**Background**

Grid operators still send people into high-voltage yards to read gauges and look for hot joints. We want to sell them a four-wheeled outdoor inspection robot that makes these rounds alone, 200 a year. We are a sheet-metal and machining firm. We cannot cut gears, and two fitters assemble each robot with hand tools.

**Goals**

- Carry a zoom camera and a thermal imager at least 0.8 m above the ground, with room for 0.5 kg more on each.
- Aim them at any bearing, and from 25° below level to 80° above. Half a turn takes at most 4 s, and a saved view is found again within 0.2°.
- Patrol at 1 m/s, turn on the spot between plinths, and climb and hold on 15° slopes.
- Run for 5 h on a 36 V supply at an average of 260 W.
- Recharge unattended at the customers' docks.

**Constraints**

- Mass: 80 kg.
- At most 1.1 m long, charging contacts included, and 1.2 m high at any camera angle.
- Pass a 750 mm gateway with the cameras turned any way.
- Ground clearance: 85 mm.
- IP55, from -20 to 50 °C.
- The dock has three flat ways for contacts 12 x 3 mm, 23 mm apart. They are centred 257.5 mm above the ground and 52 mm left of the robot's middle. The dock floats 10 mm each way. The contacts must reach 60 mm beyond the tail.
- An emergency stop within reach at each end halts wheels and cameras.
- Selling price below 45,000 euros, with at most 60,000 euros of dedicated tooling.

# The design

## What the yard asks

The brief allows 80 kg. My sum of the parts comes to about 91 kg, an estimate to be weighed, so I size for 92 kg with the camera payload aboard.

- **Slope.** 92 x 9.81 x sin 15° x 0.165 m / 4 = 9.6 N m at each wheel.
- **Turning on the spot.** Each wheel carries 226 N. At a friction of 0.8 it must push at most 0.8 x 226 x 195/243 = 145 N, or 24 N m.
- **Tilt.** The payload asks 2 x 0.5 x 9.81 x 0.136 = 1.3 N m. With the pods' own imbalance I expect about 1.7 N m, to be tested.
- **Pan.** Starting both pods in half a second takes about 1 N m. A 20 m/s wind on one pod adds about 3 N m.

## Turning between plinths

1. **Skid steering, with four driven wheels.** Car-type steering cannot turn on the spot. Four steered wheels can, but need four more drives and seals. Skidding costs torque and tyre wear. A wheelbase of 390 mm against a track of 486 mm keeps that torque down.

2. **A right-angle drive for each wheel.** There are 173.5 mm from the robot's middle to a side plate. Motor, brake and release lever take 142 mm, which leaves 31 mm for a straight 40:1 reducer. The right-angle unit is 113 mm deep. Each motor leans 20° towards its lid and is drawn out there.
   - The motor gives 0.64 x 40 x 0.9 = 23 N m rated and 55 N m peak. Turning on the spot can slightly exceed the rating, for seconds at a time.
   - Speed is 3000/40 = 75 rpm, or 1.3 m/s.

3. **Skid loads bypass the reducer.** Each axle runs in two 6204 bearings, 30 mm between centres, in a housing screwed to the 8 mm side plate. The tyre's middle is only 24 mm outside the outer bearing. That bearing sees 226 x 54/30 + 181 x 165/30 = 1.4 kN, or twice that when the robot stands on two wheels. A 6204 can stand about 6 kN.

4. **No suspension.** Foam-filled 330 mm tyres cannot go flat. The price is a hard ride, and a wheel may lift on rough ground. What the jolts do to cameras and wheel bearings has to be tested.

## Heavy things low, rain outside

5. **A frame inside a tub.** Two 6061 side plates, joined by bars, carry wheels, trays and turret. The welded 5052 tub keeps water out and carries the deck, the hoods and the battery's hatch; its floor is screwed to four feet of the frame. If the tub carried the wheels too, its bores would have to be machined after welding. Foam rings at the axle housings take up the tub's scatter in width.

6. **The 15 kg battery lies in the floor.** It stands on a hatch and comes out downwards, because the turret stands above it. This keeps the centre of mass near 0.37 m, an estimate, so the robot tips fore and aft at about 28°. The cost is that a battery change needs ramps and a lift table.

7. **One forming gives the deck and both lids.** An injection mould for a part almost 0.9 m long would use up the tooling money. ASA sheet is vacuum formed over one tool and cut into three. A gutter under each seam leads rain out over the rim.

## Seeing over the turret, in any direction

8. **Two pods, one on each side of a central head.** One wide box in front would load the tilt axis. The axis is 885 mm up, so that a pod pointing upwards still clears the 650 mm roof by about 45 mm. Four posts carry the head's weight down to the frame; the turret's sheet roof is only clamped between the head's base and four spacers.

9. **Endless pan through a slip ring.** A cable loop would be cheaper, but must be unwound and would flex in frost.

10. **The same worm drive on both axes.** The worm's lead angle is 4.3°, so above a friction of 0.07 the worm holds the head when power fails, without a brake; whether shaking makes it creep is to be tested. Belt 2:1 and worm 60:1 give 0.25 x 120 x 0.35 = 10.5 N m at 60°/s, against about 4 N m for pan and 1.7 N m for tilt. One design for both saves fixtures and spares. We cut no gears, so worm and wheel are bought as a matched set, with bore and keyway in the wheel.
    - Backlash of 0.07 mm at 45 mm radius is 0.09°. Eccentrics set it and later take up wear.
    - The pan axis turns on two preloaded 7008 bearings. Braking at 0.35 g pushes the 17 kg head with 58 N, about 140 mm above the upper bearing. With 26 mm between centres, that one takes 58 x 166/26 = 370 N.
    - The tilt shaft is 25 mm stainless with a 14 mm bore for the pods' cables. It runs in two 6005 bearings.

## Meeting the dock

11. **Three rigid copper blades on a slide.** A push rod moves them 80 mm with 150 N. Fixed contacts would catch on things during patrol. The blades cannot give sideways, so parking must stay within the dock's 10 mm float.

## Making 200 a year

- **Tub, trays, turret shell, shields:** 5052 sheet, laser cut and bent. Flanges stiffen it, and no dedicated tools are needed.
- **Head housing, covers, wheel rims:** A356 sand castings, machined only where other parts fit. Die-casting tools would not pay.
- **Pod bodies and the tub's rim:** 6063 extrusions, so that screw bosses and rails come with the profile.
- **Hoods:** moulded ASA, one tool for both ends.
- **Axles, hubs, spindle, shaft:** turned, with bearing seats ground where needed.
- **Bought:** motors, reducers, worm sets, bearings, seals, battery, electronics, scanner, cameras and tyres.

## Cables

The battery feeds the drives through a contactor, and the converters through a separate fuse. One loom rises through the turret to the slip ring. Leads to battery, tail lid and head board lie in loops, so that each part can be moved away before it is unplugged.

## Assembly and service

1. Weld and coat the tub; fit the hoods.
2. Build the frame with its reducers and drivers, lower it in with 1 mm of room a side, and screw the floor up to it.
3. Push the four axle units in through the walls.
4. Fit gutters, deck, electronics, turret and stop buttons.
5. Build the head on a bench, set both worm meshes, and bolt it on by four M8 screws.
6. Through the lid openings, fit fuses, power board, charging slide and wheel motors.
7. Raise the battery, then fit wheels and lids.

Four screws open either lid.

## Check against the brief

| Target | Verdict |
|---|---|
| Cameras 0.8 m up | Met: 0.885 m |
| 0.5 kg more on each | Met for tilt torque: about 1.7 of 10 N m. There is no separate mount, so the extra must come as a heavier camera or lens; for anything else a mount has to be drawn |
| Any bearing, -25 to +80° | Met: endless, -30 to +90° |
| Half a turn in 4 s | Met by calculation: 180/60 + 0.5 = 3.5 s |
| Saved view within 0.2° | To be tested; backlash takes 0.09°, and whether encoders, posts and the robot's heading keep within the other 0.11° has to be worked out |
| 1 m/s | Met: 1.3 m/s |
| Turn on the spot | To be tested on gravel; 24 N m is above rated, below peak |
| 15° slope | Met for torque: 9.6 of 23 N m; brakes hold 26 N m a wheel |
| 5 h at 260 W, 36 V | To be tested in frost; 1800 Wh x 0.8 / 260 = 5.5 h when warm. In the cold 5 h need 1300/1800 = 72% of the charge, or else a heated or larger battery |
| 80 kg | Missed: about 91 kg |
| 1.1 m long | Met: 0.99 m, contacts out |
| 1.2 m high | Met: 1.08 m at the worst tilt |
| 750 mm gateway | Met: 642 mm at the worst pan |
| 85 mm clearance | Met: 99.7 mm under the battery's screw heads |
| IP55, -20 to 50 °C | To be tested; the heat that the turret's 60 mm fan must carry off at 50 °C has to be worked out first |
| Dock | Met for position, 257.5 mm up and 52 mm left, and for reach, 531 - 458 = 73 of 60 mm; docking to be tested |
| Stop at each end | To be tested. The buttons cut the power of wheels and head through the safety relay. They are on the turret's front and back, 605 mm up; ISO 13850 advises at least 0.6 m. In the tub's ends they would be only 0.27 m up, so one would have to stoop. They lie 458 - 182 = 276 mm in from the nose and 458 - 227 = 231 mm in from the tail, and the pods pass as near as 70 mm above them. ISO 13854 asks 100 mm for a hand, so the head must stand higher or its drives' force be limited. Reach, past scanner and turning pods, and stopping distance to be tested |
| Price and tooling | Not costed; the single deck forming, sand castings, bent sheet and shared worm drive serve them. Parts, fitters' hours and tools must be added up before release |

The battery's 15 kg and the four wheel drives' 4 x 2.7 = 11 kg leave 54 kg for all the rest, which takes about 65 kg. So 11 kg must come out before release, from tub and turret as well as from side plates, head and wheels, which cannot spare it alone; how thin these can be has to be worked out, and it may cost stiffness and machining time. If that falls short, we must ask the buyer whether a heavier robot will do. The model doesn't have this saving yet: it still holds the 11 kg. The pods have no wiper and no lamp, so dirty windows need a visit.

design.py (build123d, millimetres) builds the pieces and their assembly, and ends with product, the parts list, where each made piece names the folder of its shop programs. Its other words: bodies: what moves as one, the first standing still; joins: how the copies of a body hold; joints: a tree, each at 0 in the pose drawn; stops: copies that meet at the end of a range; couples: gears, screws, belts and cables; rolls: how it runs on the floor; cables: drawn only; order: each copy with the way it comes from, and how far; show: about six seconds of the product at work; along: threaded on before the wire is fixed; yearly: how many are made in a year; spec: the ratings, loads, sizes and flows of such a product; drives: what moves each axis; tools: tool points with their payload. Part 1 of 5:

FILE: design.py
"""Substation inspection robot: a skid-steered base, a turret with a laser scanner, and a pan-tilt head with two camera pods.

The robot faces -y and +x is its left side. The origin is on the floor amid the wheels.
"""

from functools import cache
from math import asin, atan, cos, degrees, hypot, pi, radians, sin, sqrt, tan

from build123d import *


# Wheels
TYRE_D, TYRE_W, TRACK, WHEELBASE = 330, 74, 486, 390
AXLE_Z = TYRE_D / 2
TREAD_BLOCKS, TREAD_DEPTH, TREAD_ROW, TREAD_GROOVE = 56, 4, 17, 3
BEAD_D, RIM_D, BEAD_W, BEAD_GRIP, BEAD_SQUEEZE = 203, 216, 56, 2.5, 1  # 8 inch rim; the tyre is stretched on, and squeezed between its flanges
SPOKES, SPOKE_W = 10, 11
WHEEL_PCD, WHEEL_PILOT, BEAD_PCD, BEAD_RING_T = 80, 50, 190, 5

# Axle units, measured outward from the tub's wall
HOUSING_PILOT, HOUSING_BOSS_D, HOUSING_FLANGE_D, HOUSING_RIM, HOUSING_LAND, HOUSING_PCD = 58, 86, 104, 9, 12.5, 76
WALL_HOLE_D, WALL_SEAL_T, WALL_SEAL_GAP, INSERT_THREAD = 89, 6, 4, (8, 1)
AXLE_D, AXLE_STUB_D, AXLE_BEARINGS = 20, 16, (-3, 27)
AXLE_SEAL_AT, HUB_AT, HUB_FACE, HUB_END, HUB_KEY_AT, STUB_KEY_AT = 43, 43, 72, 78, 64, -32
REDUCER_PCD, REDUCER_L, MOTOR_SEAT, MOTOR_PCD, WHEEL_RATIO = 76, 82, 52, 70, 40
DRIVE_LEAN, MOTOR_PLUGS, MOTOR_PLUG_Z = 20, [(-34, 0), (34, 0)], 88  # each motor leans toward its lid, and is drawn out there

# Tub and deck
TUB_W, TUB_T, TUB_R, FLOOR_Z, TUB_TOP = 370, 2.5, 4, 108, 340
TUB_FOOT, TUB_CUT, END_SLOPE = 334, 44, 21.5  # inside: half the floor's length, its cut corners, the lean of the ends
TUB_IN, TUB_DEPTH = TUB_W / 2 - TUB_T, TUB_TOP - FLOOR_Z - TUB_T
TUB_MOUTH = TUB_FOOT + TUB_DEPTH * tan(radians(END_SLOPE))
RIM_MID = (TRACK - TUB_W) / 2 - HUB_FACE  # the tyre's middle, from the hub's face
LEDGE_W, LEDGE_KNEE, LEDGE_SCREW = 15.5, 12, 11.5  # the rim that carries the deck
DECK_TOP, DECK_EDGE, DECK_T, DECK_SLOPE, DECK_DRAFT, TAPE_T = 385, 335, 3.5, 37, 3, 2
DECK_OVER, DECK_R = 22.5, 6.5  # the skirt, from the tub's inside; the radius of all edges
DECK_RIB_Y, DECK_RIB_W, DECK_RIB_OUT, DECK_RIB_BLEND = 198, 24, 12, 1.5
DECK_HALF, SEAM_GAP = 214, 1  # the deck ends behind its ribs, and a lid covers each end of the tub
SKIRT_NOTCH_H, SKIRT_NOTCH_END = 12, TUB_MOUTH - TUB_CUT  # over the wheels
GUTTER_Y, GUTTER_Z, GUTTER_W, GUTTER_T, GUTTER_R = 206, 368, 29, 1.2, 1.5
DECK_SIDE_SCREWS, DECK_END_SCREWS, DECK_WASHER_T = (-266, -164, 0, 164, 266), (-74, 74), 1
WHIPS, WHIP_H, PUCK_AT = [(156, 310), (156, 252), (-156, 288)], 268, (0, -366)
HOOD_X, HOOD_Z, HOOD_OUT, HOOD_LEAN, HOOD_WALL, HOOD_CROWN, HOOD_CROWN_R = 52, 240, 59, 10, 3, 3, 280
HOOD_STRAP_X, HOOD_STRAP_W, HOOD_FEET, HOOD_BOSSES, HOOD_STUD_D, HOOD_FORK = 41, 11, (-48, 51), (-27, 6), 4, 2.5
HOOD_STUDS, HOOD_SCREWS = ([(s * HOOD_STRAP_X, y) for s in (-1, 1)] for y in HOOD_FEET)
SONAR_SCREWS = [(-35, -12.5), (35, -12.5)]
HOOD_SLOT_W, HOOD_GROOVES, TRANSDUCER_D, TRANSDUCERS = 74, (-22.5, -2.5), 15, [(x, SONAR_SCREWS[0][1]) for x in (-16, 16)]
SONAR_LEAD, SONAR_HOLE_D, SOCKET_Z = (0, -46), 10, 285
SWITCH_X, SWITCH_Z = -85, 225

# Frame, battery and trays
PLATE_T, BEAM_W, BEAM_H, BEAM_SCREWS, FRAME_PLAY = 8, 20, 25, 13, 1
FRAME_X, FRAME_EDGE = TUB_IN - FRAME_PLAY - PLATE_T, FLOOR_Z + TUB_T + TUB_R
FOOT, FOOT_Y, FOOT_BOLT, FOOT_SCREWS = (28, 25, 22), 240, 20.5, [(s * BEAM_SCREWS / 2, 12.5) for s in (-1, 1)]
FLOOR_SCREWS = [(x * (FRAME_X - FOOT_BOLT), y * FOOT_Y) for x in (-1, 1) for y in (-1, 1)]
POST_BEAM, POST_BEAM_Z, TRAY_BEAM, TRAY_BEAM_Y = (BEAM_W, BEAM_H), 345, (25, 16), 146
# Battery and hatch are one cassette, 100 high, which a lift table raises into the tub while the robot stands on ramps
BATTERY, BATTERY_FEET, BATTERY_GRIP, BATTERY_BEVEL = (306, 310, 92), (230, 284), (130, 20, 12), 4
HATCH_PINS, PILOT_PIN, PILOT_HOLE_D = [(20, -166), (20, 166)], (6, 16), 6.5  # off the middle, so that it goes in one way only
HATCH, HATCH_T, HATCH_SEAL, HATCH_OPENING = (354, 358), 4, (343, 347, 10), (312, 316)
HATCH_SCREWS = [(x, y) for x in (-164, -55, 55, 164) for y in (-166, -55, 55, 166) if abs(x) > 55 or abs(y) > 55]
DRAINS, DRAIN_D = [(0, -TRAY_BEAM_Y), (0, TRAY_BEAM_Y)], 8
SHEET_T, SHEET_R = 2, 2
TRAY_Z, TRAY_SCREWS_Y, TRAY_SCREW_DOWN = 220, (262, 305), 10
TRAY_BEAM_Z, TONGUE_SCREWS = TRAY_Z - TRAY_BEAM[1], [(-21, TRAY_BEAM_Y), (21, TRAY_BEAM_Y)]
DRIVER_AT, DRIVER_SCREWS = (280, 283), [(0, -44), (0, 44)]
# Units on the trays: middle and turn, then length, width, height and the number of plugs. All are screwed down by their ears, from above
NOSE_UNITS = {"contactor": ((-100, 310, 0), (44, 60, 55, 4)), "safety relay": ((0, 251, 0), (70, 45, 70, 8)), "fuse block": ((100, 310, 0), (46, 56, 30, 8))}
TAIL_UNITS = {"brake chopper": ((-99, 295, 0), (70, 70, 30, 1)), "inertial unit": ((-38, 306, 90), (40, 40, 22, 1))}
EAR_L, EAR_W, EAR_T, EAR_IN = 12, 10, 2, 20
POWER_BOARD, POWER_BOARD_AT, BOARD_T, BOARD_SPACER = (120, 60), (0, 307), 1.6, 6
# Charging slide
SLIDE_TRAVEL, RAIL_X, RAIL_Y, RAIL_L, CARRIAGE_Y, CARRIAGE_H, CARRIER_H = 80, 29, 305, 134, 264, 16, 18
RAIL_SCREWS, RAIL_SCREW_SEAT, CARRIAGE_SCREWS = [(0, y) for y in (-60, -20, 20)], 5.5, [(x, y) for x in (-12.5, 12.5) for y in (-10, 10)]  # MGN15C
BLADE_PITCH, BLADE_W, BLADE_T, BLADE_ENDS, BLADE_SCREWS = 23, 12, 3, (5, 187), (12, 24)  # the dock's socket floats 10 each way, for the parking error
BLADES_X = [HOOD_X - RAIL_X + k * BLADE_PITCH for k in (-1, 0, 1)]
BLADE_Z = TRAY_Z + SHEET_T + CARRIAGE_H + CARRIER_H + BLADE_T / 2
BLADE_SEAL_T, BLADE_GUIDE_T, GUIDE_SCREWS = 1, 3, (56, 26)
ROD_X, ROD_EYE, ROD_ARM_T, PUSH_ROD_SCREWS = -4, 12, 10, [(-17, 231), (17, 231), (-17, 260)]

# Turret
TURRET_W, TURRET_L, TURRET_Y, ROOF_Z, ROOF_BEVEL = 320, 325, 22.5, 650, 14
POST, POST_R, POST_REBATE, POST_TOP, ROOF_PLATE_T = 20, 1, 5, 630, 8
POST_X, POST_Y = TURRET_W / 2 - SHEET_T - POST / 2, TURRET_L / 2 - SHEET_T - POST / 2
POST_FOOT, ROOF_SCREW_IN = POST_BEAM_Z + BEAM_H, 4.5
FOAM_T, FOAM_GAP = 3, 2  # sealing foam: free and squeezed
TURRET_FOOT = DECK_TOP + FOAM_GAP
CORNER_SEAL, CORNER_SEAL_Z, SHELL_R = 7, (TURRET_FOOT - 1, ROOF_Z - ROOF_BEVEL + 0.5), 3
PANEL_SCREWS_Z, SHELL_SCREWS_Z = (400, 620), (428, 589)
MICROPHONE_AT, FAN_Z, FAN_HOLES, SCANNER_CABLE_Z = (115, 568), 430, 50, 425
STOPS_AT = [(-115, 605), (-60, 605)]  # on the front and on the back, each seen from outside; just above the 0.6 m that ISO 13850 advises
LOUVRE_T, VENT_D, MAT_D, MAT_T = 14, 54, 58, 5
FILTER_W, FILTER_WALL, FILTER_PLAY, FILTER_FLOOR, FILTER_FRAME_T, FILTER_BARB, FILTER_ARM = 76, 1.2, 0.2, 2, 4.4, 0.5, 10
SCANNER_W, SCANNER_Z, BRACKET_T, BRACKET_NOTCH = 155, 560, 3, 20
BRACKET_SCREWS, SCANNER_SCREWS = [(x, z) for x in (-50, 50) for z in (-70, 55)], [(19, -30), (19, 30)]
# Electronics
MOUNT_X, MOUNT_H, PILLAR_H, PILLARS = 100, 20, 100, [(x, y) for x in (-112, 112) for y in (-120, 110)]
TRAY_UNITS = {"computer": ((0, -55, 0), (200, 150, 55, 6)), "motion controller": ((-40, 75, 0), (110, 70, 30, 9))}
SHELF_UNITS = {"network switch": ((-55, -65, 0), (95, 75, 28, 9)), "radio bridge": ((-55, 55, 0), (95, 90, 28, 5)),
               "24 V converter": ((52, -70, 0), (70, 80, 32, 3)), "12 V converter": ((52, 15, 0), (70, 60, 28, 2)), "branch fuse block": ((112, -25, 90), (135, 22, 36, 10))}
LOOM_HOLE, LOOM_HOLE_D, SCANNER_HOLE_D, SCANNER_LEADS = (65, 83), 62, 20, [(-3.5, 0), (3.5, 0)]

# Head
PAN_Y, TILT_Z, PAN_POSE, TILT_POSE, TILT_RANGE = 25, 885, -3, 7, (-30, 90)
BASE_FLANGE, BASE_FLANGE_T, BASE_BLOCK, BASE_H, BASE_BOLTS = 172, 8, 132, 54, 142
HEAD_Z, HEAD_R, HEAD_ARCH, HEAD_HALF, HEAD_WALL = 723, 85, 140, 79, 5
COVER_GASKET_T, COVER_GAP, COVER_H, COVER_TAPER = 1, 0.8, 25, 18
NECK_D, NECK_H, PLUGS_Y = 160, 17, (-58, 58)
TILT_H, COVER_AT = TILT_Z - HEAD_Z, HEAD_HALF + COVER_GAP
COVER_SCREWS = [(s * x, z) for s in (-1, 1) for x, z in ((75, 37), (75, 115), (53, 193))]
COVER_DRAIN = (0, 28 - TILT_H)
# Inside the head
COVER_DOWELS, FLOOR_T, PAD_H, PAD_FROM, BASE_WEB, PAN_SEAL_SEAT = [(-38, 8), (38, 8)], 10, 12, 54, 10, 12
HEAD_LUGS, HEAD_LUG_R, HEAD_LUG_T = [(s * x, z) for s in (-1, 1) for x, z in ((72, 50), (39, 200))], 10, 5
SCREW_BOSS_L, SCREW_BOSS_FILLET, COVER_RIM = 18, 3, 13
BASE_SEAL, BASE_GROOVE_W = (162, 162, 10), 6
SPINDLE_D, SPINDLE_SEAT, SPINDLE_L, SPINDLE_PCD, SLIP_RING_PCD = 40, 22, 99, 55, 30
NECK_PILOT, NECK_SLEEVE, NECK_BEARINGS = 100, 80, (-31, -5)
NECK_SCREWS, FORK_SCREWS, FORK_H = [(x, y) for x in (-60, 60) for y in (-35, 35)], [(-10, -68), (10, -68)], 45
MODULE, WHEEL_TEETH, WORM_PITCH_D, PRESSURE_ANGLE, BACKLASH = 1.5, 60, 20, 20, 0.07
WORM_LEAD, WHEEL_PITCH_R = pi * MODULE, MODULE * WHEEL_TEETH / 2
WORM_Y, WORM_Z, WORM_L, WHEEL_FACE = WHEEL_PITCH_R + WORM_PITCH_D / 2, 19, 36, 14
WORM_HUB_D, WORM_PIN, WORM_PIN_AT, WORM_SHIM_T = 15, (3, 14), -26, 1
WORM_PHASE = {"pan": 180, "tilt": 60}
CARRIER_HALF, CARRIER_SCREWS, CARRIER_END_SCREWS = 42, [(-18, 16.5), (18, 16.5)], [(-12.5, 5), (12.5, 33)]
DOWEL_D, DOWEL_L, DOWEL_FIT, SPINDLE_DOWEL = 4, 12, 0.02, [(-SPINDLE_PCD / 2, 0)]
ECCENTRICS, ECCENTRIC_D, ECCENTRIC_H, ECCENTRIC_SPIGOT, ECCENTRIC_SLOT, THROW = [(-25, 12), (25, 12)], 6, 11, (4, 6), (1.5, 2), 0.4
ENCODER_RING, RING_SPIGOT_H, READ_HEAD_GAP, READ_HEAD_H, STEPPER_L = (70, 84, 2), 1.5, 0.4, 9, (41, 59)
READ_HEAD_Z = WORM_Z + WHEEL_FACE / 2 + ENCODER_RING[2] + READ_HEAD_GAP
READ_HEAD_PIN, READ_HEAD_SCREW = [(x, READ_HEAD_Z + 5) for x in (-33, -38)]
STEPPER_AT, STEPPER_HOLES, STEPPER_PILOT, MOTOR_PLATE_T, WORM_CAP_T = (-6, 69), 47.14, 38.1, 5, 3  # NEMA 23
PULLEY_TEETH, BELT_PITCH, BELT_W, PULLEY_AT = (16, 32), 3, 9, 48
SHAFT_D, SHAFT_BORE, SHAFT_HALF, TILT_BEARING_AT, TILT_SEAL_AT, SHAFT_PORT = 25, 14, 140, 2, 17, 45
SHAFT_STEP, SHAFT_THREAD, SHAFT_RELIEF, PORT_D = 130, (20, 1), (2, 0.8), 13.5
TILT_SEAL, TILT_SHOULDER_D, TILT_SHIM_T = (35, 45, 7), 40, 2
STOP_PIN_R, OVERTRAVEL = 28, 3
HEAD_BOARD, HEAD_BOARD_HOLE, GAP_PAD_X = (90, 80), 34, -29

# Pods, measured forward from the tilt axis
POD_Y, POD_AF, POD_CUT, POD_REAR, POD_FRONT = 188, 136, 35, -165, 143
POD_GASKET_T, POD_GAP, CAP_T, CAP_POCKET = 3, 2.4, 10, 6
SHIELD_T, SHIELD_GAP, SHIELD_REAR, SHIELD_FRONT, SHIELD_DROP = 1.2, 5, -179, 182, -22
SHIELD_SCREWS_Z, SHIELD_SCREW_Y = (-145, 125), -10
FLANGE_D, FLANGE_T = 70, 12
# Inside the pods
FLANGE_PCD, POD_WALL, POD_PAD, POD_BOSS = 54, 2.5, 7, 45.5
POD_PILOT, POD_PILOT_L, FLANGE_O_RING, FLANGE_DOWEL, POD_ACCESS_D = 36, 11, 39, 28, 40
WINDOW_D, WINDOW_T, WINDOW_SEAT, WINDOW_PCD, WINDOW_RING_T = 84, 3, 3.3, 98, 4
SLED_HALF, SLED_PLAY = 56, 0.3
SLED_Y, SLED_SCREWS, CAMERA_SCREWS, HEATER_AT, POD_FAN_AT = 6 - POD_BOSS, [(-25, -23), (25, -23)], (35, 85), -22, -62
POD_BOARD, POD_BOARD_AT, POD_FAN_SCREWS, HEATER_SCREWS = (76, 56), -122, [(-16, -16), (16, 16)], [(-22, 0), (22, 0)]

# Metric threads: pitch and clearance hole (ISO 273)
PITCH = {3: 0.5, 4: 0.7, 5: 0.8, 6: 1, 8: 1.25}
CLEAR = {3: 3.4, 4: 4.5, 5: 5.5, 6: 6.6, 8: 9}
COUNTERBORE = {3: 6.5, 4: 8, 5: 10, 6: 11}
# Ball bearings: bore, outside, width, the inner ring's outside
BEARINGS = {"6204": (20, 47, 14, 28.6), "6005": (25, 47, 12, 32), "6000": (10, 26, 8, 15.1), "7008": (40, 68, 15, 52)}
# Bearing fits, on the radius: N7 seats in aluminium, k5 shafts, g5 shafts
SEAT_FIT, SHAFT_FIT, SLIDING_FIT = 0.01, 0.005, 0.005
WINDOW_O_RING, GROOVE_W, GROOVE_DEPTH = 76, 3, 1.5
BONDED_T, STOP_SPACER_D = 1, 7  # sealing washers; the spacers that limit a gasket's squeeze
KEYS = {16: (5, 3, 10.3), 20: (6, 3.5, 12.8), 25: (6, 3.5, 15.3), 40: (8, 4, 23.3)}  # DIN 6885 keys, smaller ones on the hollow shafts: width, depth in the shaft, reach in the hub
CLINCH = {3: (4.2, 6.3, 1.5), 4: (5.4, 7.9, 2), 5: (6.4, 8.7, 2)}  # self-clinching nuts: hole, body, height
EDGE_BREAK, THIN_EDGE_BREAK, HAND_HOLE = 0.4, 0.2, 300  # on the cut edges that a hand meets; the girth of an opening that takes a hand
CUT = Mode.SUBTRACT


# ---------------------------------------------------------------- patterns and features

def circle_of(diameter, count, start=0.0):
    return [(diameter / 2 * cos(radians(start + k * 360 / count)), diameter / 2 * sin(radians(start + k * 360 / count))) for k in range(count)]


def corners(length, width=None):
    return [(x * length / 2, y * (width or length) / 2) for x in (-1, 1) for y in (-1, 1)]


def shifted(points, by):
    return [(x + by[0], y + by[1]) for x, y in points]


def symmetric(half):
    """An outline from its +x half, given upward."""
    return [*half, *[(-p[0], *p[1:]) for p in reversed(half) if p[0]]]


def octagon(half_x, half_y, cut):
    return symmetric([(half_x - cut, -half_y), (half_x, cut - half_y), (half_x, half_y - cut), (half_x - cut, half_y)])


def board_holes(size):
    return corners(size[0] - 10, size[1] - 10)


def unit_holes(size):
    """A bought box has an ear at each end, a heavy one two."""
    holes = [(x * (size[0] + EAR_L) / 2, y * (size[1] / 2 - EAR_IN)) for x, y in corners(2)]
    return holes if size[0] > 150 else holes[1:3] if size[1] > 2 * EAR_IN else [(x, 0) for x, _ in holes[1:3]]


def unit_seat(x, y, turn):
    return Pos(x, y, SHEET_T) * Rot(0, 0, turn)


def facing(origin, normal, x=None):
    return Plane(origin=origin, x_dir=x or ((0, 1, 0) if normal[0] else (1, 0, 0)), z_dir=normal)


def level(z):
    return Plane.XY.offset(z)


def under(z):
    """A face that looks down; its y runs the other way."""
    return facing((0, 0, z), (0, 0, -1))


def flipped(points):
    return [(x, -y) for x, y in points]


def outline(points):
    """A polygon; a third number rounds that corner."""
    with BuildSketch() as sketch:
        Polygon(*[p[:2] for p in points], align=None)
        for x, y, radius in (p for p in points if len(p) > 2):
            fillet(sketch.vertices().sort_by_distance((x, y, 0))[0], radius)
    return sketch.sketch


def oblong(length, width, radius=0.0, at=(0, 0)):
    return outline([(at[0] + x * length / 2, at[1] + y * width / 2, *([radius] if radius else [])) for x, y in ((-1, -1), (1, -1), (1, 1), (-1, 1))])


def band(middle, width):
    """A closed strip along a rounded rectangle: its length, width and radius."""
    length, breadth, radius = middle
    with BuildSketch() as sketch:
        for s, mode in ((1, Mode.ADD), (-1, CUT)):
            RectangleRounded(length + s * width, breadth + s * width, radius + s * width / 2, mode=mode)
    return sketch.sketch


def discs(points, diameter):
    with BuildSketch() as sketch:
        with Locations(*points):
            Circle(diameter / 2)
    return sketch.sketch


def slab(plane, sketch, height, mode=Mode.ADD):
    extrude(plane * sketch, height, dir=plane.z_dir, mode=mode)


def block(x, y, z, mode=Mode.ADD):
    """A box between three pairs of coordinates."""
    with Locations((sum(x) / 2, sum(y) / 2, sum(z) / 2)):
        Box(abs(x[1] - x[0]), abs(y[1] - y[0]), abs(z[1] - z[0]), mode=mode)


def faceted(rings, mode=Mode.ADD):
    """A solid with flat faces between rings of points."""
    sides = [(low[k - 1], low[k], high[k], high[k - 1]) for low, high in zip(rings, rings[1:]) for k in range(len(low))]
    add(Solid(Shell([Face(Wire.make_polygon(points)) for points in (rings[0][::-1], *sides, rings[-1])])), mode=mode)


def turned(profile, mode=Mode.ADD):
    """A solid of revolution about z, from (radius, z) points."""
    revolve(Plane.XZ * outline(profile), Axis.Z, mode=mode)


def sunk(plane, points, profile):
    """A hole of this (radius, depth) profile at each point of a face."""
    wire = Wire.make_polygon([(r, 0, -depth) for r, depth in [(0, profile[0][1]), *profile, (0, profile[-1][1])][:len(profile) + 1 + bool(profile[-1][0])]])
    hole = Solid.revolve(Face(wire), 360, Axis.Z)
    add([hole.moved(plane.location * Pos(*p)) for p in points], mode=CUT)


def drilled(plane, points, diameter, depth, blind=False):
    sunk(plane, points, [(diameter / 2, 0), (diameter / 2, depth), *([(0, depth + 0.18 * diameter)] if blind else [])])


def bored(plane, points, diameter, depth):
    """A seat with a lead-in."""
    sunk(plane, points, [(diameter / 2 + 0.5, 0), (diameter / 2, 0.5), (diameter / 2, depth)])


def tapped(plane, points, size, depth, blind=True):
    """A blind thread is drilled three pitches deeper."""
    core, bottom = (size - PITCH[size]) / 2, depth + 3 * PITCH[size]
    sunk(plane, points, [(size / 2, 0), (size / 2, depth), *([(core, depth), (core, bottom), (0, bottom + 0.36 * core)] if blind else [])])


def countersunk(plane, points, size, depth):
    """For ISO 10642 heads."""
    head, hole = 1.12 * size, CLEAR[size] / 2
    sunk(plane, points, [(head, 0), (hole, head - hole), (hole, depth)])


def counterbored(plane, points, size, recess, depth):
    head, hole = COUNTERBORE[size] / 2, CLEAR[size] / 2
    sunk(plane, points, [(head, 0), (head, recess), (hole, recess), (hole, depth)])


def flange(plane, start, end, angle, shape, thickness=SHEET_T, radius=SHEET_R):
    """Bends the sheet that lies on plane at its edge from start to end (metal to the left), upward if the angle is positive.
    shape: the flange's length, or its outline with the root along x from the edge's end. Gives the flange's plane."""
    a, b = plane.from_local_coords(start), plane.from_local_coords(end)
    root, width = Plane(origin=b, x_dir=a - b, z_dir=plane.z_dir), (a - b).length
    height = thickness + radius if angle > 0 else -radius
    edge = root * Face(Wire.make_polygon([(0, 0, 0), (width, 0, 0), (width, 0, thickness), (0, 0, thickness)]))
    revolve(edge, Axis(root.from_local_coords((0, 0, height)), root.x_dir * (1 if angle > 0 else -1)), abs(angle))
    leg = Plane(root.location * Pos(0, 0, height) * Rot(angle, 0, 0) * Pos(0, 0, -height))
    slab(leg, outline(shape if isinstance(shape, list) else [(0, 0), (width, 0), (width, shape), (0, shape)]), thickness)
    return leg


def break_edges(sheet, thickness, size):
    """Breaks a sheet's outline and its large openings on both sides, up to the bends' reliefs; size 0 leaves it as it is cut."""
    skins = [face for face in sheet.faces() if 2 * face.area > thickness * sum(edge.length for edge in face.edges())]
    edges = [edge for face in skins for wire in [face.outer_wire(), *[w for w in face.inner_wires() if w.length > HAND_HOLE]] for edge in wire.edges()]
    if size:
        chamfer([edge for edge in edges if edge.length > 2 * thickness and sum(edge.is_same(other) for other in edges) == 1], size)


def lug(width, length, radius=3):
    """A flange's outline with round free corners."""
    return [(0, 0), (width, 0), (width, length, radius), (0, length, radius)]


def o_ring_groove(bore, z):
    """For a 2 mm cord, in a face that looks down."""
    middle = bore / 2 + 1
    turned([(middle + s * GROOVE_W / 2, z + h) for s, h in ((-1, 0), (1, 0), (1, GROOVE_DEPTH), (-1, GROOVE_DEPTH))], CUT)


def keyway(diameter, start, end):
    """Through a hub along z, on its +x side."""
    width, _, reach = KEYS[diameter]
    block((0, reach), (-width / 2, width / 2), (start, end), CUT)


def key_seat(diameter, length, at):
    """DIN 6885 A keyway on the +x side of a shaft along z."""
    width, depth, _ = KEYS[diameter]
    with BuildSketch() as sketch:
        SlotOverall(length, width, rotation=90)
    slab(facing((diameter / 2 - depth, 0, at), (1, 0, 0)), sketch.sketch, width, CUT)


# ---------------------------------------------------------------- tub and deck

def end_height(z):
    """How far up the sloping end panel this height lies."""
    return (z - FLOOR_Z - TUB_T + TUB_T * sin(radians(END_SLOPE))) / cos(radians(END_SLOPE))


def make_tub_pan(edge_break=EDGE_BREAK):
    flat, root = TUB_IN - TUB_R, TUB_FOOT - TUB_CUT + 0.5
    flare, rise = TUB_MOUTH - TUB_CUT - root, TUB_DEPTH - TUB_R
    with BuildPart() as pan:
        slab(Plane.XY, outline(symmetric([(TUB_IN - TUB_CUT, -TUB_FOOT, 6), (flat, TUB_CUT - TUB_FOOT - TUB_R), (flat, TUB_FOOT - TUB_CUT + TUB_R), (TUB_IN - TUB_CUT, TUB_FOOT, 6)])), TUB_T)
        for side in (-1, 1):
            flange(Plane.XY, (side * flat, -side * root), (side * flat, side * root), 90, [(0, 0), (2 * root, 0), (2 * root + flare, rise), (-flare, rise)], TUB_T, TUB_R)
            for y in (-WHEELBASE / 2, WHEELBASE / 2):
                drilled(facing((side * TUB_W / 2, y, AXLE_Z - FLOOR_Z), (side, 0, 0)), [(0, 0)], WALL_HOLE_D, TUB_T)
        slab(Plane.XY, oblong(*HATCH_OPENING, 10), TUB_T, CUT)
        drilled(level(TUB_T), HATCH_SCREWS, CLINCH[5][0], TUB_T)
        drilled(level(TUB_T), HATCH_PINS, PILOT_HOLE_D, TUB_T)
        drilled(level(TUB_T), FLOOR_SCREWS, 7, TUB_T)
        break_edges(pan, TUB_T, edge_break)
    return pan.part


def make_battery_hatch(edge_break=EDGE_BREAK):
    """The battery stands on it, and two pins lead it home. Its O-ring runs outside the screws, and it drains the tub"""
    top = level(HATCH_T)
    with BuildPart() as hatch:
        slab(Plane.XY, oblong(*HATCH, 15), HATCH_T)
        break_edges(hatch, HATCH_T, edge_break)
        slab(top, band(HATCH_SEAL, GROOVE_W), -GROOVE_DEPTH, CUT)
        drilled(top, HATCH_SCREWS, 5.8, HATCH_T)
        drilled(top, corners(*BATTERY_FEET), CLEAR[6], HATCH_T)
        drilled(top, DRAINS, DRAIN_D, HATCH_T)
        drilled(top, HATCH_PINS, PILOT_HOLE_D, HATCH_T)
    return hatch.part


def blade_height(depth):
    """Where the charging blades pass, so far behind the end panel's outside."""
    return end_height(BLADE_Z) - depth * tan(radians(END_SLOPE))


END_FOLD, HOOD_AT, GUIDE_AT = atan(cos(radians(END_SLOPE))), (HOOD_X, end_height(HOOD_Z)), (HOOD_X, blade_height(TUB_T))
SOCKET_SEAT = facing((TUB_IN - TUB_CUT / 2, end_height(SOCKET_Z), TUB_T + TUB_CUT / 2 * tan(END_FOLD)), (sin(END_FOLD), 0, -cos(END_FOLD))).offset(TUB_T)


def tub_end(tail, edge_break):
    lean, fold = radians(END_SLOPE), END_FOLD
    setback = TUB_R * tan(fold / 2)
    half, high = TUB_IN - TUB_CUT - setback, TUB_DEPTH / cos(lean) - 0.5
    wing, drop = TUB_CUT * hypot(1, cos(lean)) - setback, TUB_CUT * sin(lean) - 0.5
    inside = level(TUB_T)
    with BuildPart() as end:
        slab(Plane.XY, outline(symmetric([(half, 0), (half, high), (half - 5, high + 0.5)])), TUB_T)
        flange(Plane.XY, (half, 0), (half, high), degrees(fold), [(0, 0), (high, 0), (high + drop, wing), (drop, wing)], TUB_T, TUB_R)
        flange(Plane.XY, (-half, high), (-half, 0), degrees(fold), [(0, 0), (high, 0), (high - drop, wing), (-drop, wing)], TUB_T, TUB_R)
        drilled(inside, shifted([SONAR_LEAD], HOOD_AT), SONAR_HOLE_D, TUB_T)
        drilled(inside, shifted(HOOD_SCREWS, HOOD_AT), CLEAR[3], TUB_T)
        drilled(inside, shifted(HOOD_STUDS, HOOD_AT), 3.2, TUB_T)
        if tail:
            drilled(inside, [(SWITCH_X, end_height(SWITCH_Z))], 16.3, TUB_T)
            drilled(SOCKET_SEAT, [(0, 0)], 16.3, TUB_T)
            slab(Plane.XY, oblong(2 * BLADE_PITCH + BLADE_W + 8, 12, 3, (HOOD_X, blade_height(TUB_T / 2))), TUB_T, CUT)
            drilled(inside, shifted(corners(*GUIDE_SCREWS), GUIDE_AT), 2.5, TUB_T)
        else:
            drilled(inside, [HOOD_AT], VENT_D, TUB_T)
            drilled(inside, shifted(corners(FAN_HOLES), HOOD_AT), CLEAR[4], TUB_T)
        break_edges(end, TUB_T, edge_break)
    return end.part


def make_tub_nose(edge_break=EDGE_BREAK):
    return tub_end(tail=False, edge_break=edge_break)


def make_tub_tail(edge_break=EDGE_BREAK):
    return tub_end(tail=True, edge_break=edge_break)


def on_ledge(up, out=0.0):
    """A point of the rim's section, so far up its slope and so far above it."""
    slope = radians(DECK_SLOPE)
    return LEDGE_W - up * sin(slope) + out * cos(slope), LEDGE_KNEE + up * cos(slope) + out * sin(slope)


def ledge_face(out=0.0):
    return facing((*on_ledge(LEDGE_SCREW, out), 0), (cos(radians(DECK_SLOPE)), sin(radians(DECK_SLOPE)), 0), (0, 0, 1))


LEDGE_SECTION = [(0, 0), (LEDGE_W, 0), on_ledge(0), on_ledge(19), on_ledge(19, -5), on_ledge(-1.5, -5), (on_ledge(-1.5, -5)[0], 3), (0, 3)]
LEDGE_LENGTHS = {"side": 2 * (TUB_MOUTH - TUB_CUT), "end": 2 * (TUB_IN - TUB_CUT), "corner": TUB_CUT * sqrt(2)}
MITRE = 22.5


def tub_rim(length, screws):
    """Extruded ledge on the tub's edge, mitred at both ends"""
    with BuildPart() as rim:
        slab(level(-length / 2 - 10), outline(LEDGE_SECTION), length + 20)
        for end in (-1, 1):
            split(bisect_by=facing((0, 0, end * length / 2), (-sin(radians(MITRE)), 0, end * cos(radians(MITRE)))), keep=Keep.BOTTOM)
        if screws:
            tapped(ledge_face(), [(z, 0) for z in screws], 4, 5, blind=False)
    return rim.part


def make_rim_side():
    return tub_rim(LEDGE_LENGTHS["side"], (*DECK_SIDE_SCREWS, -DECK_RIB_Y, DECK_RIB_Y))


def make_rim_end():
    return tub_rim(LEDGE_LENGTHS["end"], DECK_END_SCREWS)


def make_rim_corner():
    return tub_rim(LEDGE_LENGTHS["corner"], ())


SIDE_LEDGES = [facing((s * TUB_IN, 0, TUB_TOP), (0, -s, 0), (s, 0, 0)).location for s in (1, -1)]
END_LEDGES = [facing((0, s * TUB_MOUTH, TUB_TOP), (s, 0, 0), (0, s, 0)).location for s in (1, -1)]
CORNER_LEDGES = [facing((x * (TUB_IN - TUB_CUT / 2), y * (TUB_MOUTH - TUB_CUT / 2), TUB_TOP), (y, -x, 0), (x, y, 0)).location for x, y in corners(2)]
DECK_SCREW_SEATS = [ledge * ledge_face(TAPE_T + DECK_T).location * Pos(z, 0) for ledges, screws in ((SIDE_LEDGES, DECK_SIDE_SCREWS), (END_LEDGES, DECK_END_SCREWS)) for ledge in ledges for z in screws]
GUTTER_SCREW_SEATS = [ledge * ledge_face(GUTTER_T).location * Pos(z, 0) for ledge in SIDE_LEDGES for z in (-DECK_RIB_Y, DECK_RIB_Y)]


def deck_ring(out, z):
    """The tub's mouth, grown by out, at height z above the deck's edge."""
    return [(x, y, z) for x, y in octagon(TUB_IN + out, TUB_MOUTH + out, TUB_CUT + out * (2 - sqrt(2)))]


def deck_slope(z, inset):
    """How far the deck's slope stands out from the tub's mouth at z above the deck's edge, inset under its skin."""
    x, y = on_ledge(0, TAPE_T + DECK_T - inset)
    return x - (z + DECK_EDGE - TUB_TOP - y) * tan(radians(DECK_SLOPE))


def deck_body(inset, below=0.0):
    """The solid under the deck's skin, or under its inside: a faceted core, grown by the radius of its edges."""
    top, skirt, draft, slope, foot = DECK_TOP - DECK_EDGE - DECK_R, DECK_OVER - DECK_R, tan(radians(DECK_DRAFT)), tan(radians(DECK_SLOPE)), -35
    knee = (deck_slope(0, DECK_R) - skirt) / slope
    rib_x, rib_knee, rib_top, half = TUB_IN + DECK_RIB_OUT + skirt, knee - 3, top - 1, DECK_RIB_W / 2 - DECK_R
    rib = [(foot, rib_x + (rib_knee - foot) * draft), (rib_knee, rib_x), (rib_top, rib_x - (rib_top - rib_knee) * slope)]
    cores = [[deck_ring(skirt + (knee - foot) * draft, foot), deck_ring(skirt, knee), deck_ring(deck_slope(top, DECK_R), top)],
             *[[[(x * u, y + (half + (rib_knee - z) * draft) * v, z) for u, v in ((1, -1), (1, 1), (-1, 1), (-1, -1))] for z, x in rib] for y in (-DECK_RIB_Y, DECK_RIB_Y)]]
    with BuildPart() as body:
        for rings in cores:
            with BuildPart(mode=Mode.PRIVATE) as core:
                faceted(rings)
                offset(amount=DECK_R - inset, kind=Kind.ARC)
                split(bisect_by=level(-below), keep=Keep.TOP)
            add(core.part)
            if rings is not cores[0] and not inset:
                fillet(body.edges(Select.NEW).filter_by_position(Axis.Z, 0.1 - below, DECK_TOP), DECK_RIB_BLEND)
    return body.part


MOUNTS = shifted(corners(2 * MOUNT_X, 2 * POST_Y), (0, TURRET_Y))


def deck_skin(start, end):
    """Deck and lids are cut from one forming; this is its stretch between two places along the robot."""
    with BuildPart() as skin:
        add(deck_body(0))
        add(deck_body(DECK_T, below=2), mode=CUT)
        block((-TUB_W, TUB_W), (start, end), (-1, DECK_TOP), Mode.INTERSECT)
        for seat in DECK_SCREW_SEATS:
            drilled(Plane(Pos(0, 0, -DECK_EDGE) * seat), [(0, 0)], 5.5, DECK_T)
    return skin.part


DECK_FACE = level(DECK_TOP - DECK_EDGE)


def make_deck():
    with BuildPart() as deck:
        add(deck_skin(-DECK_HALF, DECK_HALF))
        slab(DECK_FACE, oblong(240, 250, 20, (0, TURRET_Y)), -DECK_T, CUT)  # for the loom and the cooling air
        post_openings(Plane(DECK_FACE.location * Pos(0, TURRET_Y)), 1, 3.5, -DECK_T)
        drilled(DECK_FACE, MOUNTS, 18, DECK_T)
    return deck.part


def lid(end):
    """end: -1 at the nose, 1 at the tail."""
    add(deck_skin(end * (DECK_HALF + SEAM_GAP), end * 2 * TUB_MOUTH))
    block((-TUB_W, TUB_W), (0, end * SKIRT_NOTCH_END), (-1, SKIRT_NOTCH_H), CUT)


def make_nose_lid():
    """Four screws open the fuses, the contactor, the safety relay, the outlet's filter and the front motors."""
    with BuildPart() as part:
        lid(-1)
        drilled(DECK_FACE, [PUCK_AT], 12.5, DECK_T)
    return part.part


def make_tail_lid():
    """Four screws open the charging slide, the chopper, the inertial unit and the rear motors."""
    with BuildPart() as part:
        lid(1)
        drilled(DECK_FACE, WHIPS, 6.5, DECK_T)
    return part.part


DECK_BEARER = (2 * MOUNT_X - 24, BEAM_W, DECK_TOP - DECK_T - POST_FOOT)


def make_deck_bearer():
    """Bonded under the deck, it stands on a post beam and holds the deck up to the turret's gasket"""
    with BuildPart() as bearer:
        slab(Plane.XY, oblong(*DECK_BEARER[:2]), DECK_BEARER[2])
    return bearer.part


RIM_TAPE_Z, GUTTER_TAPE_W = (21, 32), 6


def on_slope(z, out=0.0):
    """The point at height z that lies so far above the slope of the left rim, as x and z from the middle of a gutter's underside."""
    return TUB_IN + deck_slope(z - DECK_EDGE, DECK_T + TAPE_T - out), z - GUTTER_Z


def make_gutter():
    """Lies under the seam of a lid, and leads the rain over the rim and out under the deck's ribs. Its walls follow the deck's inside down to the rim's crest"""
    half, side, knee = on_slope(GUTTER_Z)[0] - GUTTER_R * tan(radians(90 - DECK_SLOPE) / 2), GUTTER_W / 2, GUTTER_Z + GUTTER_T + GUTTER_R
    root, rise = on_slope(knee)[0], DECK_TOP - DECK_T - FOAM_GAP - knee
    back = rise * tan(radians(DECK_SLOPE))
    with BuildPart() as gutter:
        slab(Plane.XY, oblong(2 * half, GUTTER_W), GUTTER_T)
        for s in (-1, 1):
            flange(Plane.XY, (s * half, -s * side), (s * half, s * side), DECK_SLOPE - 90, lug(GUTTER_W, 15, 0.5), GUTTER_T, GUTTER_R)
            flange(Plane.XY, (s * root, s * side), (-s * root, s * side), 90, [(0, 0), (2 * root, 0), (2 * root - back, rise, 1), (back, rise, 1)], GUTTER_T, GUTTER_R)
        for seat in GUTTER_SCREW_SEATS:
            drilled(Plane(Pos(0, -GUTTER_Y, -GUTTER_Z) * seat), [(0, 0)], 5.2, GUTTER_T)
    return gutter.part


def make_gutter_tape():
    """Sticks under deck or lid over a gutter's wall, and runs on down both slopes to the rim's tape."""
    foot, top = DECK_EDGE + RIM_TAPE_Z[1], DECK_TOP - DECK_T
    half = [on_slope(top - FOAM_T, TAPE_T - FOAM_T), on_slope(foot, TAPE_T - FOAM_T), on_slope(foot, TAPE_T), (*on_slope(top, TAPE_T), DECK_R - DECK_T)]
    with BuildPart() as tape:
        slab(Plane.XZ.offset(-GUTTER_TAPE_W / 2), outline(symmetric(half)), GUTTER_TAPE_W)
    return tape.part


def make_gutter_sealant():
    """Beds a gutter's end on the rim and fills the corners under both its walls; it is struck off flush with the rim's slope."""
    (x, z), half = on_slope(GUTTER_Z + GUTTER_T + GUTTER_R + 1), GUTTER_W / 2 + GUTTER_TAPE_W
    inner, crest = shifted(LEDGE_SECTION[4:2:-1], (TUB_IN, TUB_TOP - GUTTER_Z))
    with BuildPart() as bed:
        slab(Plane.XZ.offset(-half), outline([inner, crest, (x, z), (x - 3, z)]), 2 * half)
        add(make_gutter(), mode=CUT)
        slab(Plane.YZ, oblong(GUTTER_W + 2 * GUTTER_R + GUTTER_T, 20, GUTTER_R + GUTTER_T / 2, (0, 10 + GUTTER_T / 2)), TUB_W, CUT)
    return bed.part


def make_rim_tape(across, along):
    """A stretch of the seal on the rim, from gutter to gutter; the deck squeezes it down to the spacers."""
    with BuildPart() as tape:
        for inset, mode in ((DECK_T + TAPE_T - FOAM_T, Mode.ADD), (DECK_T + TAPE_T, CUT)):
            faceted([deck_ring(deck_slope(z, inset), z) for z in RIM_TAPE_Z], mode)
        for seat in DECK_SCREW_SEATS:
            drilled(Plane(Pos(0, 0, -DECK_EDGE) * seat), [(0, 0)], STOP_SPACER_D, DECK_T + TAPE_T + 1)
        block(across, along, (0, DECK_TOP), Mode.INTERSECT)
    return tape.part


# The hood's y points away from the tub and its z up; it is moulded along y
HOOD_BACK = facing((0, 0, 0), (0, cos(radians(END_SLOPE)), -sin(radians(END_SLOPE))), (-1, 0, 0))
HOOD_FRONT = facing((0, HOOD_OUT, 2), (0, cos(radians(HOOD_LEAN)), -sin(radians(HOOD_LEAN))), (-1, 0, 0))
SONAR_SEAT, STRAP_SEAT = (facing((0, HOOD_OUT - back, 0), (0, 1, 0), (-1, 0, 0)) for back in (14, 20))
STRAP_SCREWS = [(s * HOOD_STRAP_X, z) for s in (-1, 1) for z in HOOD_BOSSES]


def hood_crown(inset):
    """What lies behind the hood's bowed front, so far under its skin."""
    with BuildPart() as crown:
        with Locations(HOOD_FRONT.offset(HOOD_CROWN - HOOD_CROWN_R)):
            Cylinder(HOOD_CROWN_R - inset, 200, rotation=(90, 0, 0))
    return crown.part


def hood_body(inset):
    with BuildPart() as body:
        loft([HOOD_BACK * oblong(108 - 2 * inset, 128 - 2 * inset, 14 - inset), HOOD_FRONT.offset(HOOD_CROWN + 1) * oblong(98 - 2 * inset, 109 - 2 * inset, 14 - inset)], ruled=True)
        add(hood_crown(inset), mode=Mode.INTERSECT)
        fillet(body.faces().sort_by(Axis.Y)[-1].edges(), 7 - inset)
    return body.part


def hood_skin():
    with BuildPart() as grooves:
        for z in HOOD_GROOVES:
            extrude(HOOD_FRONT.offset(HOOD_CROWN + 0.5) * oblong(HOOD_SLOT_W, 3.6, 1.7, (0, (z - HOOD_FRONT.origin.Z) / cos(radians(HOOD_LEAN)))), -4.5, taper=13)
        add(hood_crown(1), mode=CUT)
    with BuildPart() as skin:
        add(hood_body(0))
        add(grooves.part, mode=CUT)
    return skin.part


def make_hood():
    with BuildPart() as room:
        add(hood_body(HOOD_WALL))
        for seat, bosses in ((SONAR_SEAT, SONAR_SCREWS), (STRAP_SEAT, STRAP_SCREWS)):
            extrude(seat * discs(bosses, 6.2), 22, taper=-0.8, mode=CUT)
    with BuildPart() as hood:
        add(hood_skin())
        add(room.part, mode=CUT)
        for seat, bosses in ((SONAR_SEAT, SONAR_SCREWS), (STRAP_SEAT, STRAP_SCREWS)):
            for x, z in bosses:
                depth = round(HOOD_OUT - seat.origin.Y - HOOD_WALL + (z - 2) * tan(radians(HOOD_LEAN)), 1)
                drilled(seat.offset(depth), [(x, z)], 2.3, depth)
        slab(SONAR_SEAT, oblong(HOOD_SLOT_W, BLADE_T + 2, 2, (0, BLADE_Z - HOOD_Z)), 24, CUT)  # for the charging blades
        slab(SONAR_SEAT, discs(TRANSDUCERS, TRANSDUCER_D + 0.6), 24, CUT)  # the black transducers stand flush in these
        slab(level(-70), outline(symmetric([(30, -30), (27, 0, 3)])), 20, CUT)  # lets air and water out underneath
    return hood.part


def make_hood_strap():
    """A hat section between the hood's bosses and the tub's sloping end. Its forked foot drops over a stud, and its head is screwed from under the lid"""
    web, half, edge, bend, lean = facing(STRAP_SEAT.origin, (0, -1, 0)), 34, HOOD_STRAP_W / 2, SHEET_T + SHEET_R, radians(END_SLOPE)
    with BuildPart() as strap:
        slab(web, oblong(HOOD_STRAP_W, 2 * half), SHEET_T)
        drilled(web.offset(SHEET_T), [(0, z) for z in HOOD_BOSSES], CLEAR[3], SHEET_T)
        for s, toe in ((-1, HOOD_FORK - HOOD_FEET[0]), (1, HOOD_FEET[1] + 5)):
            knee_z = s * (half + bend + SHEET_R)
            knee_y = (bend + knee_z * sin(lean)) / cos(lean)
            length = STRAP_SEAT.origin.Y - bend - knee_y
            leg = flange(web, (s * edge, s * half), (-s * edge, s * half), 90, length)
            flange(leg, (HOOD_STRAP_W, length), (0, length), -90 - s * END_SLOPE, lug(HOOD_STRAP_W, toe - abs(knee_y * sin(lean) + knee_z * cos(lean)), 1.5))
        drilled(HOOD_BACK.offset(SHEET_T), [(0, HOOD_FEET[1])], 2.4, SHEET_T)
        slot = HOOD_STUD_D / 2 + 0.2
        slab(HOOD_BACK, Pos(0, HOOD_FEET[0]) * outline(symmetric([(slot + 2, -HOOD_FORK - 1), (slot, 1 - HOOD_FORK), (slot, slot, 2)])), SHEET_T, CUT)
    return strap.part


# ---------------------------------------------------------------- frame

def beam_screws(section, y=0, z=0):
    """Two in each end of a beam, along the longer side of its section."""
    width, height = section
    return [(y + s, z + height / 2) if width > height else (y, z + height / 2 + s) for s in (-BEAM_SCREWS / 2, BEAM_SCREWS / 2)]

def make_side_plate():
    """x runs along the robot, y up from the ground, z outward. It has the holes of both sides."""
    face = level(PLATE_T)
    with BuildPart() as plate:
        slab(Plane.XY, outline(symmetric([(FOOT_Y + 22, FRAME_EDGE, 10), (322, 205, 10), (322, 336, 10), (200, 336, 10), (184, 373, 6)])), PLATE_T)
        slab(Plane.XY, oblong(252, 200, 25, (0, 243)), PLATE_T, CUT)
        for s in (-1, 1):
            axle = (s * WHEELBASE / 2, AXLE_Z)
            slab(Plane.XY, oblong(86, 92, 15, (s * 197, 268)), PLATE_T, CUT)
            bored(face, [axle], HOUSING_PILOT, PLATE_T)
            tapped(face, shifted(circle_of(HOUSING_PCD, 4, -s * DRIVE_LEAN), axle), INSERT_THREAD[0], PLATE_T, blind=False)  # M8 x 1, for steel inserts
            countersunk(face, shifted(circle_of(REDUCER_PCD, 4, 45 - s * DRIVE_LEAN), axle) + shifted(FOOT_SCREWS, (s * FOOT_Y, FLOOR_Z + TUB_T)), 5, PLATE_T)
            beams = ((POST_BEAM, POST_Y - TURRET_Y, POST_BEAM_Z), (POST_BEAM, POST_Y + TURRET_Y, POST_BEAM_Z), (TRAY_BEAM, TRAY_BEAM_Y, TRAY_BEAM_Z))
            countersunk(face, [p for section, y, z in beams for p in beam_screws(section, s * y, z)], 5, PLATE_T)
            tapped(face, [(s * y, TRAY_Z - SHEET_R - TRAY_SCREW_DOWN) for y in TRAY_SCREWS_Y] + shifted(DRIVER_SCREWS, (s * DRIVER_AT[0], DRIVER_AT[1])), 4, PLATE_T, blind=False)
    return plate.part


def make_frame_foot():
    """The tub's floor is screwed up against four of them; x = 0 lies on the side plate."""
    length, width, height = FOOT
    with BuildPart() as foot:
        block((-length, 0), (-width / 2, width / 2), (0, height))
        tapped(facing((0, 0, 0), (1, 0, 0)), FOOT_SCREWS, 5, 10)
        tapped(under(0), [(-FOOT_BOLT, 0)], 6, 14)
    return foot.part


def beam(section):
    width, height = section
    block((-FRAME_X, FRAME_X), (-width / 2, width / 2), (0, height))
    for s in (-1, 1):
        tapped(facing((s * FRAME_X, 0, 0), (s, 0, 0), (0, s, 0)), beam_screws(section), 5, 10)


def make_post_beam():
    with BuildPart() as bar:
        beam(POST_BEAM)
        drilled(level(BEAM_H), [(-POST_X, 0), (POST_X, 0)], CLEAR[6], BEAM_H)
        tapped(level(BEAM_H), [(-MOUNT_X, 0), (MOUNT_X, 0)], 4, 10)
    return bar.part


def make_tray_beam():
    """Ties the side plates over the battery, and carries a tray's tongue."""
    with BuildPart() as bar:
        beam(TRAY_BEAM)
        tapped(level(TRAY_BEAM[1]), shifted(TONGUE_SCREWS, (0, -TRAY_BEAM_Y)), 4, 8)
    return bar.part


def tray():
    """Spans the side plates at one end of the tub, stiffened by its turned-down edge; y is measured from the robot's middle."""
    edge, near, far, end, rib = FRAME_X - SHEET_T - SHEET_R, 251, 318, 340, 150
    slab(Plane.XY, outline(symmetric([(30, 135, 5), (30, 162, 5), (55, 187, 5), (55, near, 5), (edge, near), (edge, far), (rib, end)])), SHEET_T)
    flange(Plane.XY, (rib, end), (-rib, end), -90, lug(2 * rib, 18))
    drilled(level(SHEET_T), TONGUE_SCREWS, 5.2, SHEET_T)
    for s in (-1, 1):
        flange(Plane.XY, *[(s * edge, y) for y in (near, far)[::s]], -90, lug(far - near, 18))
        drilled(facing((s * FRAME_X, 0, 0), (s, 0, 0), (0, s, 0)), [(s * y, -SHEET_R - TRAY_SCREW_DOWN) for y in TRAY_SCREWS_Y], 5.2, SHEET_T)


def units_holes(units):
    return [tuple((unit_seat(*place) * Pos(*p)).position)[:2] for place, size in units.values() for p in unit_holes(size)]


def make_nose_tray():
    with BuildPart() as part:
        tray()
        drilled(level(SHEET_T), units_holes(NOSE_UNITS), CLINCH[4][0], SHEET_T)
        drilled(level(SHEET_T), shifted(board_holes(POWER_BOARD), POWER_BOARD_AT), CLINCH[3][0], SHEET_T)
    return part.part


def make_tail_tray():
    with BuildPart() as part:
        tray()
        drilled(level(SHEET_T), shifted(PUSH_ROD_SCREWS, (ROD_X, 0)) + units_holes(TAIL_UNITS), CLINCH[4][0], SHEET_T)
        drilled(level(SHEET_T), shifted(RAIL_SCREWS, (RAIL_X, RAIL_Y)), CLINCH[3][0], SHEET_T)
    return part.part


def make_contact_carrier():
    """Insulates the blades; its arm takes the push rod, and it is cut back round the leaning wheel motor."""
    top, rod, arm, side, back = level(CARRIER_H), ROD_X - RAIL_X, ROD_EYE + ROD_ARM_T, BLADES_X[-1] + 9, BLADE_SCREWS[1] + 7
    with BuildPart() as carrier:
        slab(Plane.XY, outline([(-19, -17, 2), (19, -17, 2), (19, 3, 4), (side, 3, 2), (side, back, 2), (-19, back, 2), (-19, arm, 4), (rod - 9, arm, 2), (rod - 9, ROD_EYE, 2), (-19, ROD_EYE, 4)]), CARRIER_H)
        counterbored(top, CARRIAGE_SCREWS, 3, 5, CARRIER_H)
        tapped(top, [(x, y) for x in BLADES_X for y in BLADE_SCREWS], 4, 11)
        drilled(facing((rod, arm, CARRIER_H / 2), (0, 1, 0)), [(0, 0)], CLEAR[5], ROD_ARM_T)
    return carrier.part


def make_contact_blade():
    with BuildPart() as blade:
        slab(Plane.XY, outline(symmetric([(BLADE_W / 2, BLADE_ENDS[0], 2), (BLADE_W / 2, BLADE_ENDS[1] - 15), (3, BLADE_ENDS[1], 2)])), BLADE_T)
        drilled(level(BLADE_T), [(0, y) for y in BLADE_SCREWS], CLEAR[4], BLADE_T)
    return blade.part


def blade_plate(depth, thickness, slot):
    """Lies inside the tub's tail, so far behind its outside, with a slot for each blade."""
    slab(Plane.XY, oblong(76, 38, 4), thickness)
    for k in (-1, 0, 1):
        slab(Plane.XY, oblong(*slot, 0.3, (k * BLADE_PITCH, blade_height(depth + thickness / 2) - GUIDE_AT[1])), thickness, CUT)
    drilled(level(thickness), corners(*GUIDE_SCREWS), 3.8, thickness)


def make_blade_seal():
    """Its lips wipe the blades and close the tub round them."""
    with BuildPart() as seal:
        blade_plate(TUB_T, BLADE_SEAL_T, (BLADE_W - 0.4, BLADE_T))
    return seal.part


def make_blade_guide():
    """Clamps the seal, and keeps the live blades off the tub and the hood's straps."""
    with BuildPart() as guide:
        blade_plate(TUB_T + BLADE_SEAL_T, BLADE_GUIDE_T, (BLADE_W + 0.8, BLADE_T + 2.2))
    return guide.part


# ---------------------------------------------------------------- axles and wheels; z points out of the tub

def make_axle_housing():
    """Two 6204 bearings against a middle shoulder, and a lip seal. Its boss passes the tub's wall freely and sits on the side plate;
    its rim squeezes a foam ring on the wall"""
    _, outside, width, _ = BEARINGS["6204"]
    seat, pilot, boss, rim = outside / 2 - SEAT_FIT, HOUSING_PILOT / 2 - 0.02, HOUSING_BOSS_D / 2, HOUSING_FLANGE_D / 2
    plate, near, far, end = -TUB_T - FRAME_PLAY, AXLE_BEARINGS[0] + width, AXLE_BEARINGS[1], AXLE_SEAL_AT + 8
    with BuildPart() as housing:
        turned([(seat, -7.5), (seat + 0.5, -8), (pilot - 0.5, -8), (pilot, -7.5), (pilot, plate), (boss - 0.5, plate), (boss, plate + 0.5), (boss, WALL_SEAL_GAP),
                (rim - 0.5, WALL_SEAL_GAP), (rim, WALL_SEAL_GAP + 0.5), (rim, HOUSING_RIM), (boss + 1, HOUSING_LAND), (29, HOUSING_LAND, 3), (29, end - 1), (28, end),
                (seat + 0.5, end), (seat, end - 0.5), (seat, far), (20.5, far), (20.5, near), (seat, near)])
        drilled(level(HOUSING_LAND), circle_of(HOUSING_PCD, 4), CLEAR[6], HOUSING_LAND - plate)
    return housing.part


def make_wall_seal():
    """Closed-cell EPDM, stretched over the housing's boss; it takes up the scatter of the tub's width"""
    inner, outer = HOUSING_BOSS_D / 2 - 1.5, HOUSING_FLANGE_D / 2 - 1
    with BuildPart() as seal:
        turned([(inner, 0), (outer, 0), (outer, WALL_SEAL_T), (inner, WALL_SEAL_T)])
    return seal.part


AXLE_THREAD, AXLE_KEYS = (HUB_END + 2, HUB_END + 14), [(AXLE_STUB_D, 28, STUB_KEY_AT), (AXLE_D, 20, HUB_KEY_AT)]
AXLE_START, AXLE_COLLAR, RELIEF = -52, 5, (3, 1.1)  # the relief of a thread: width and depth
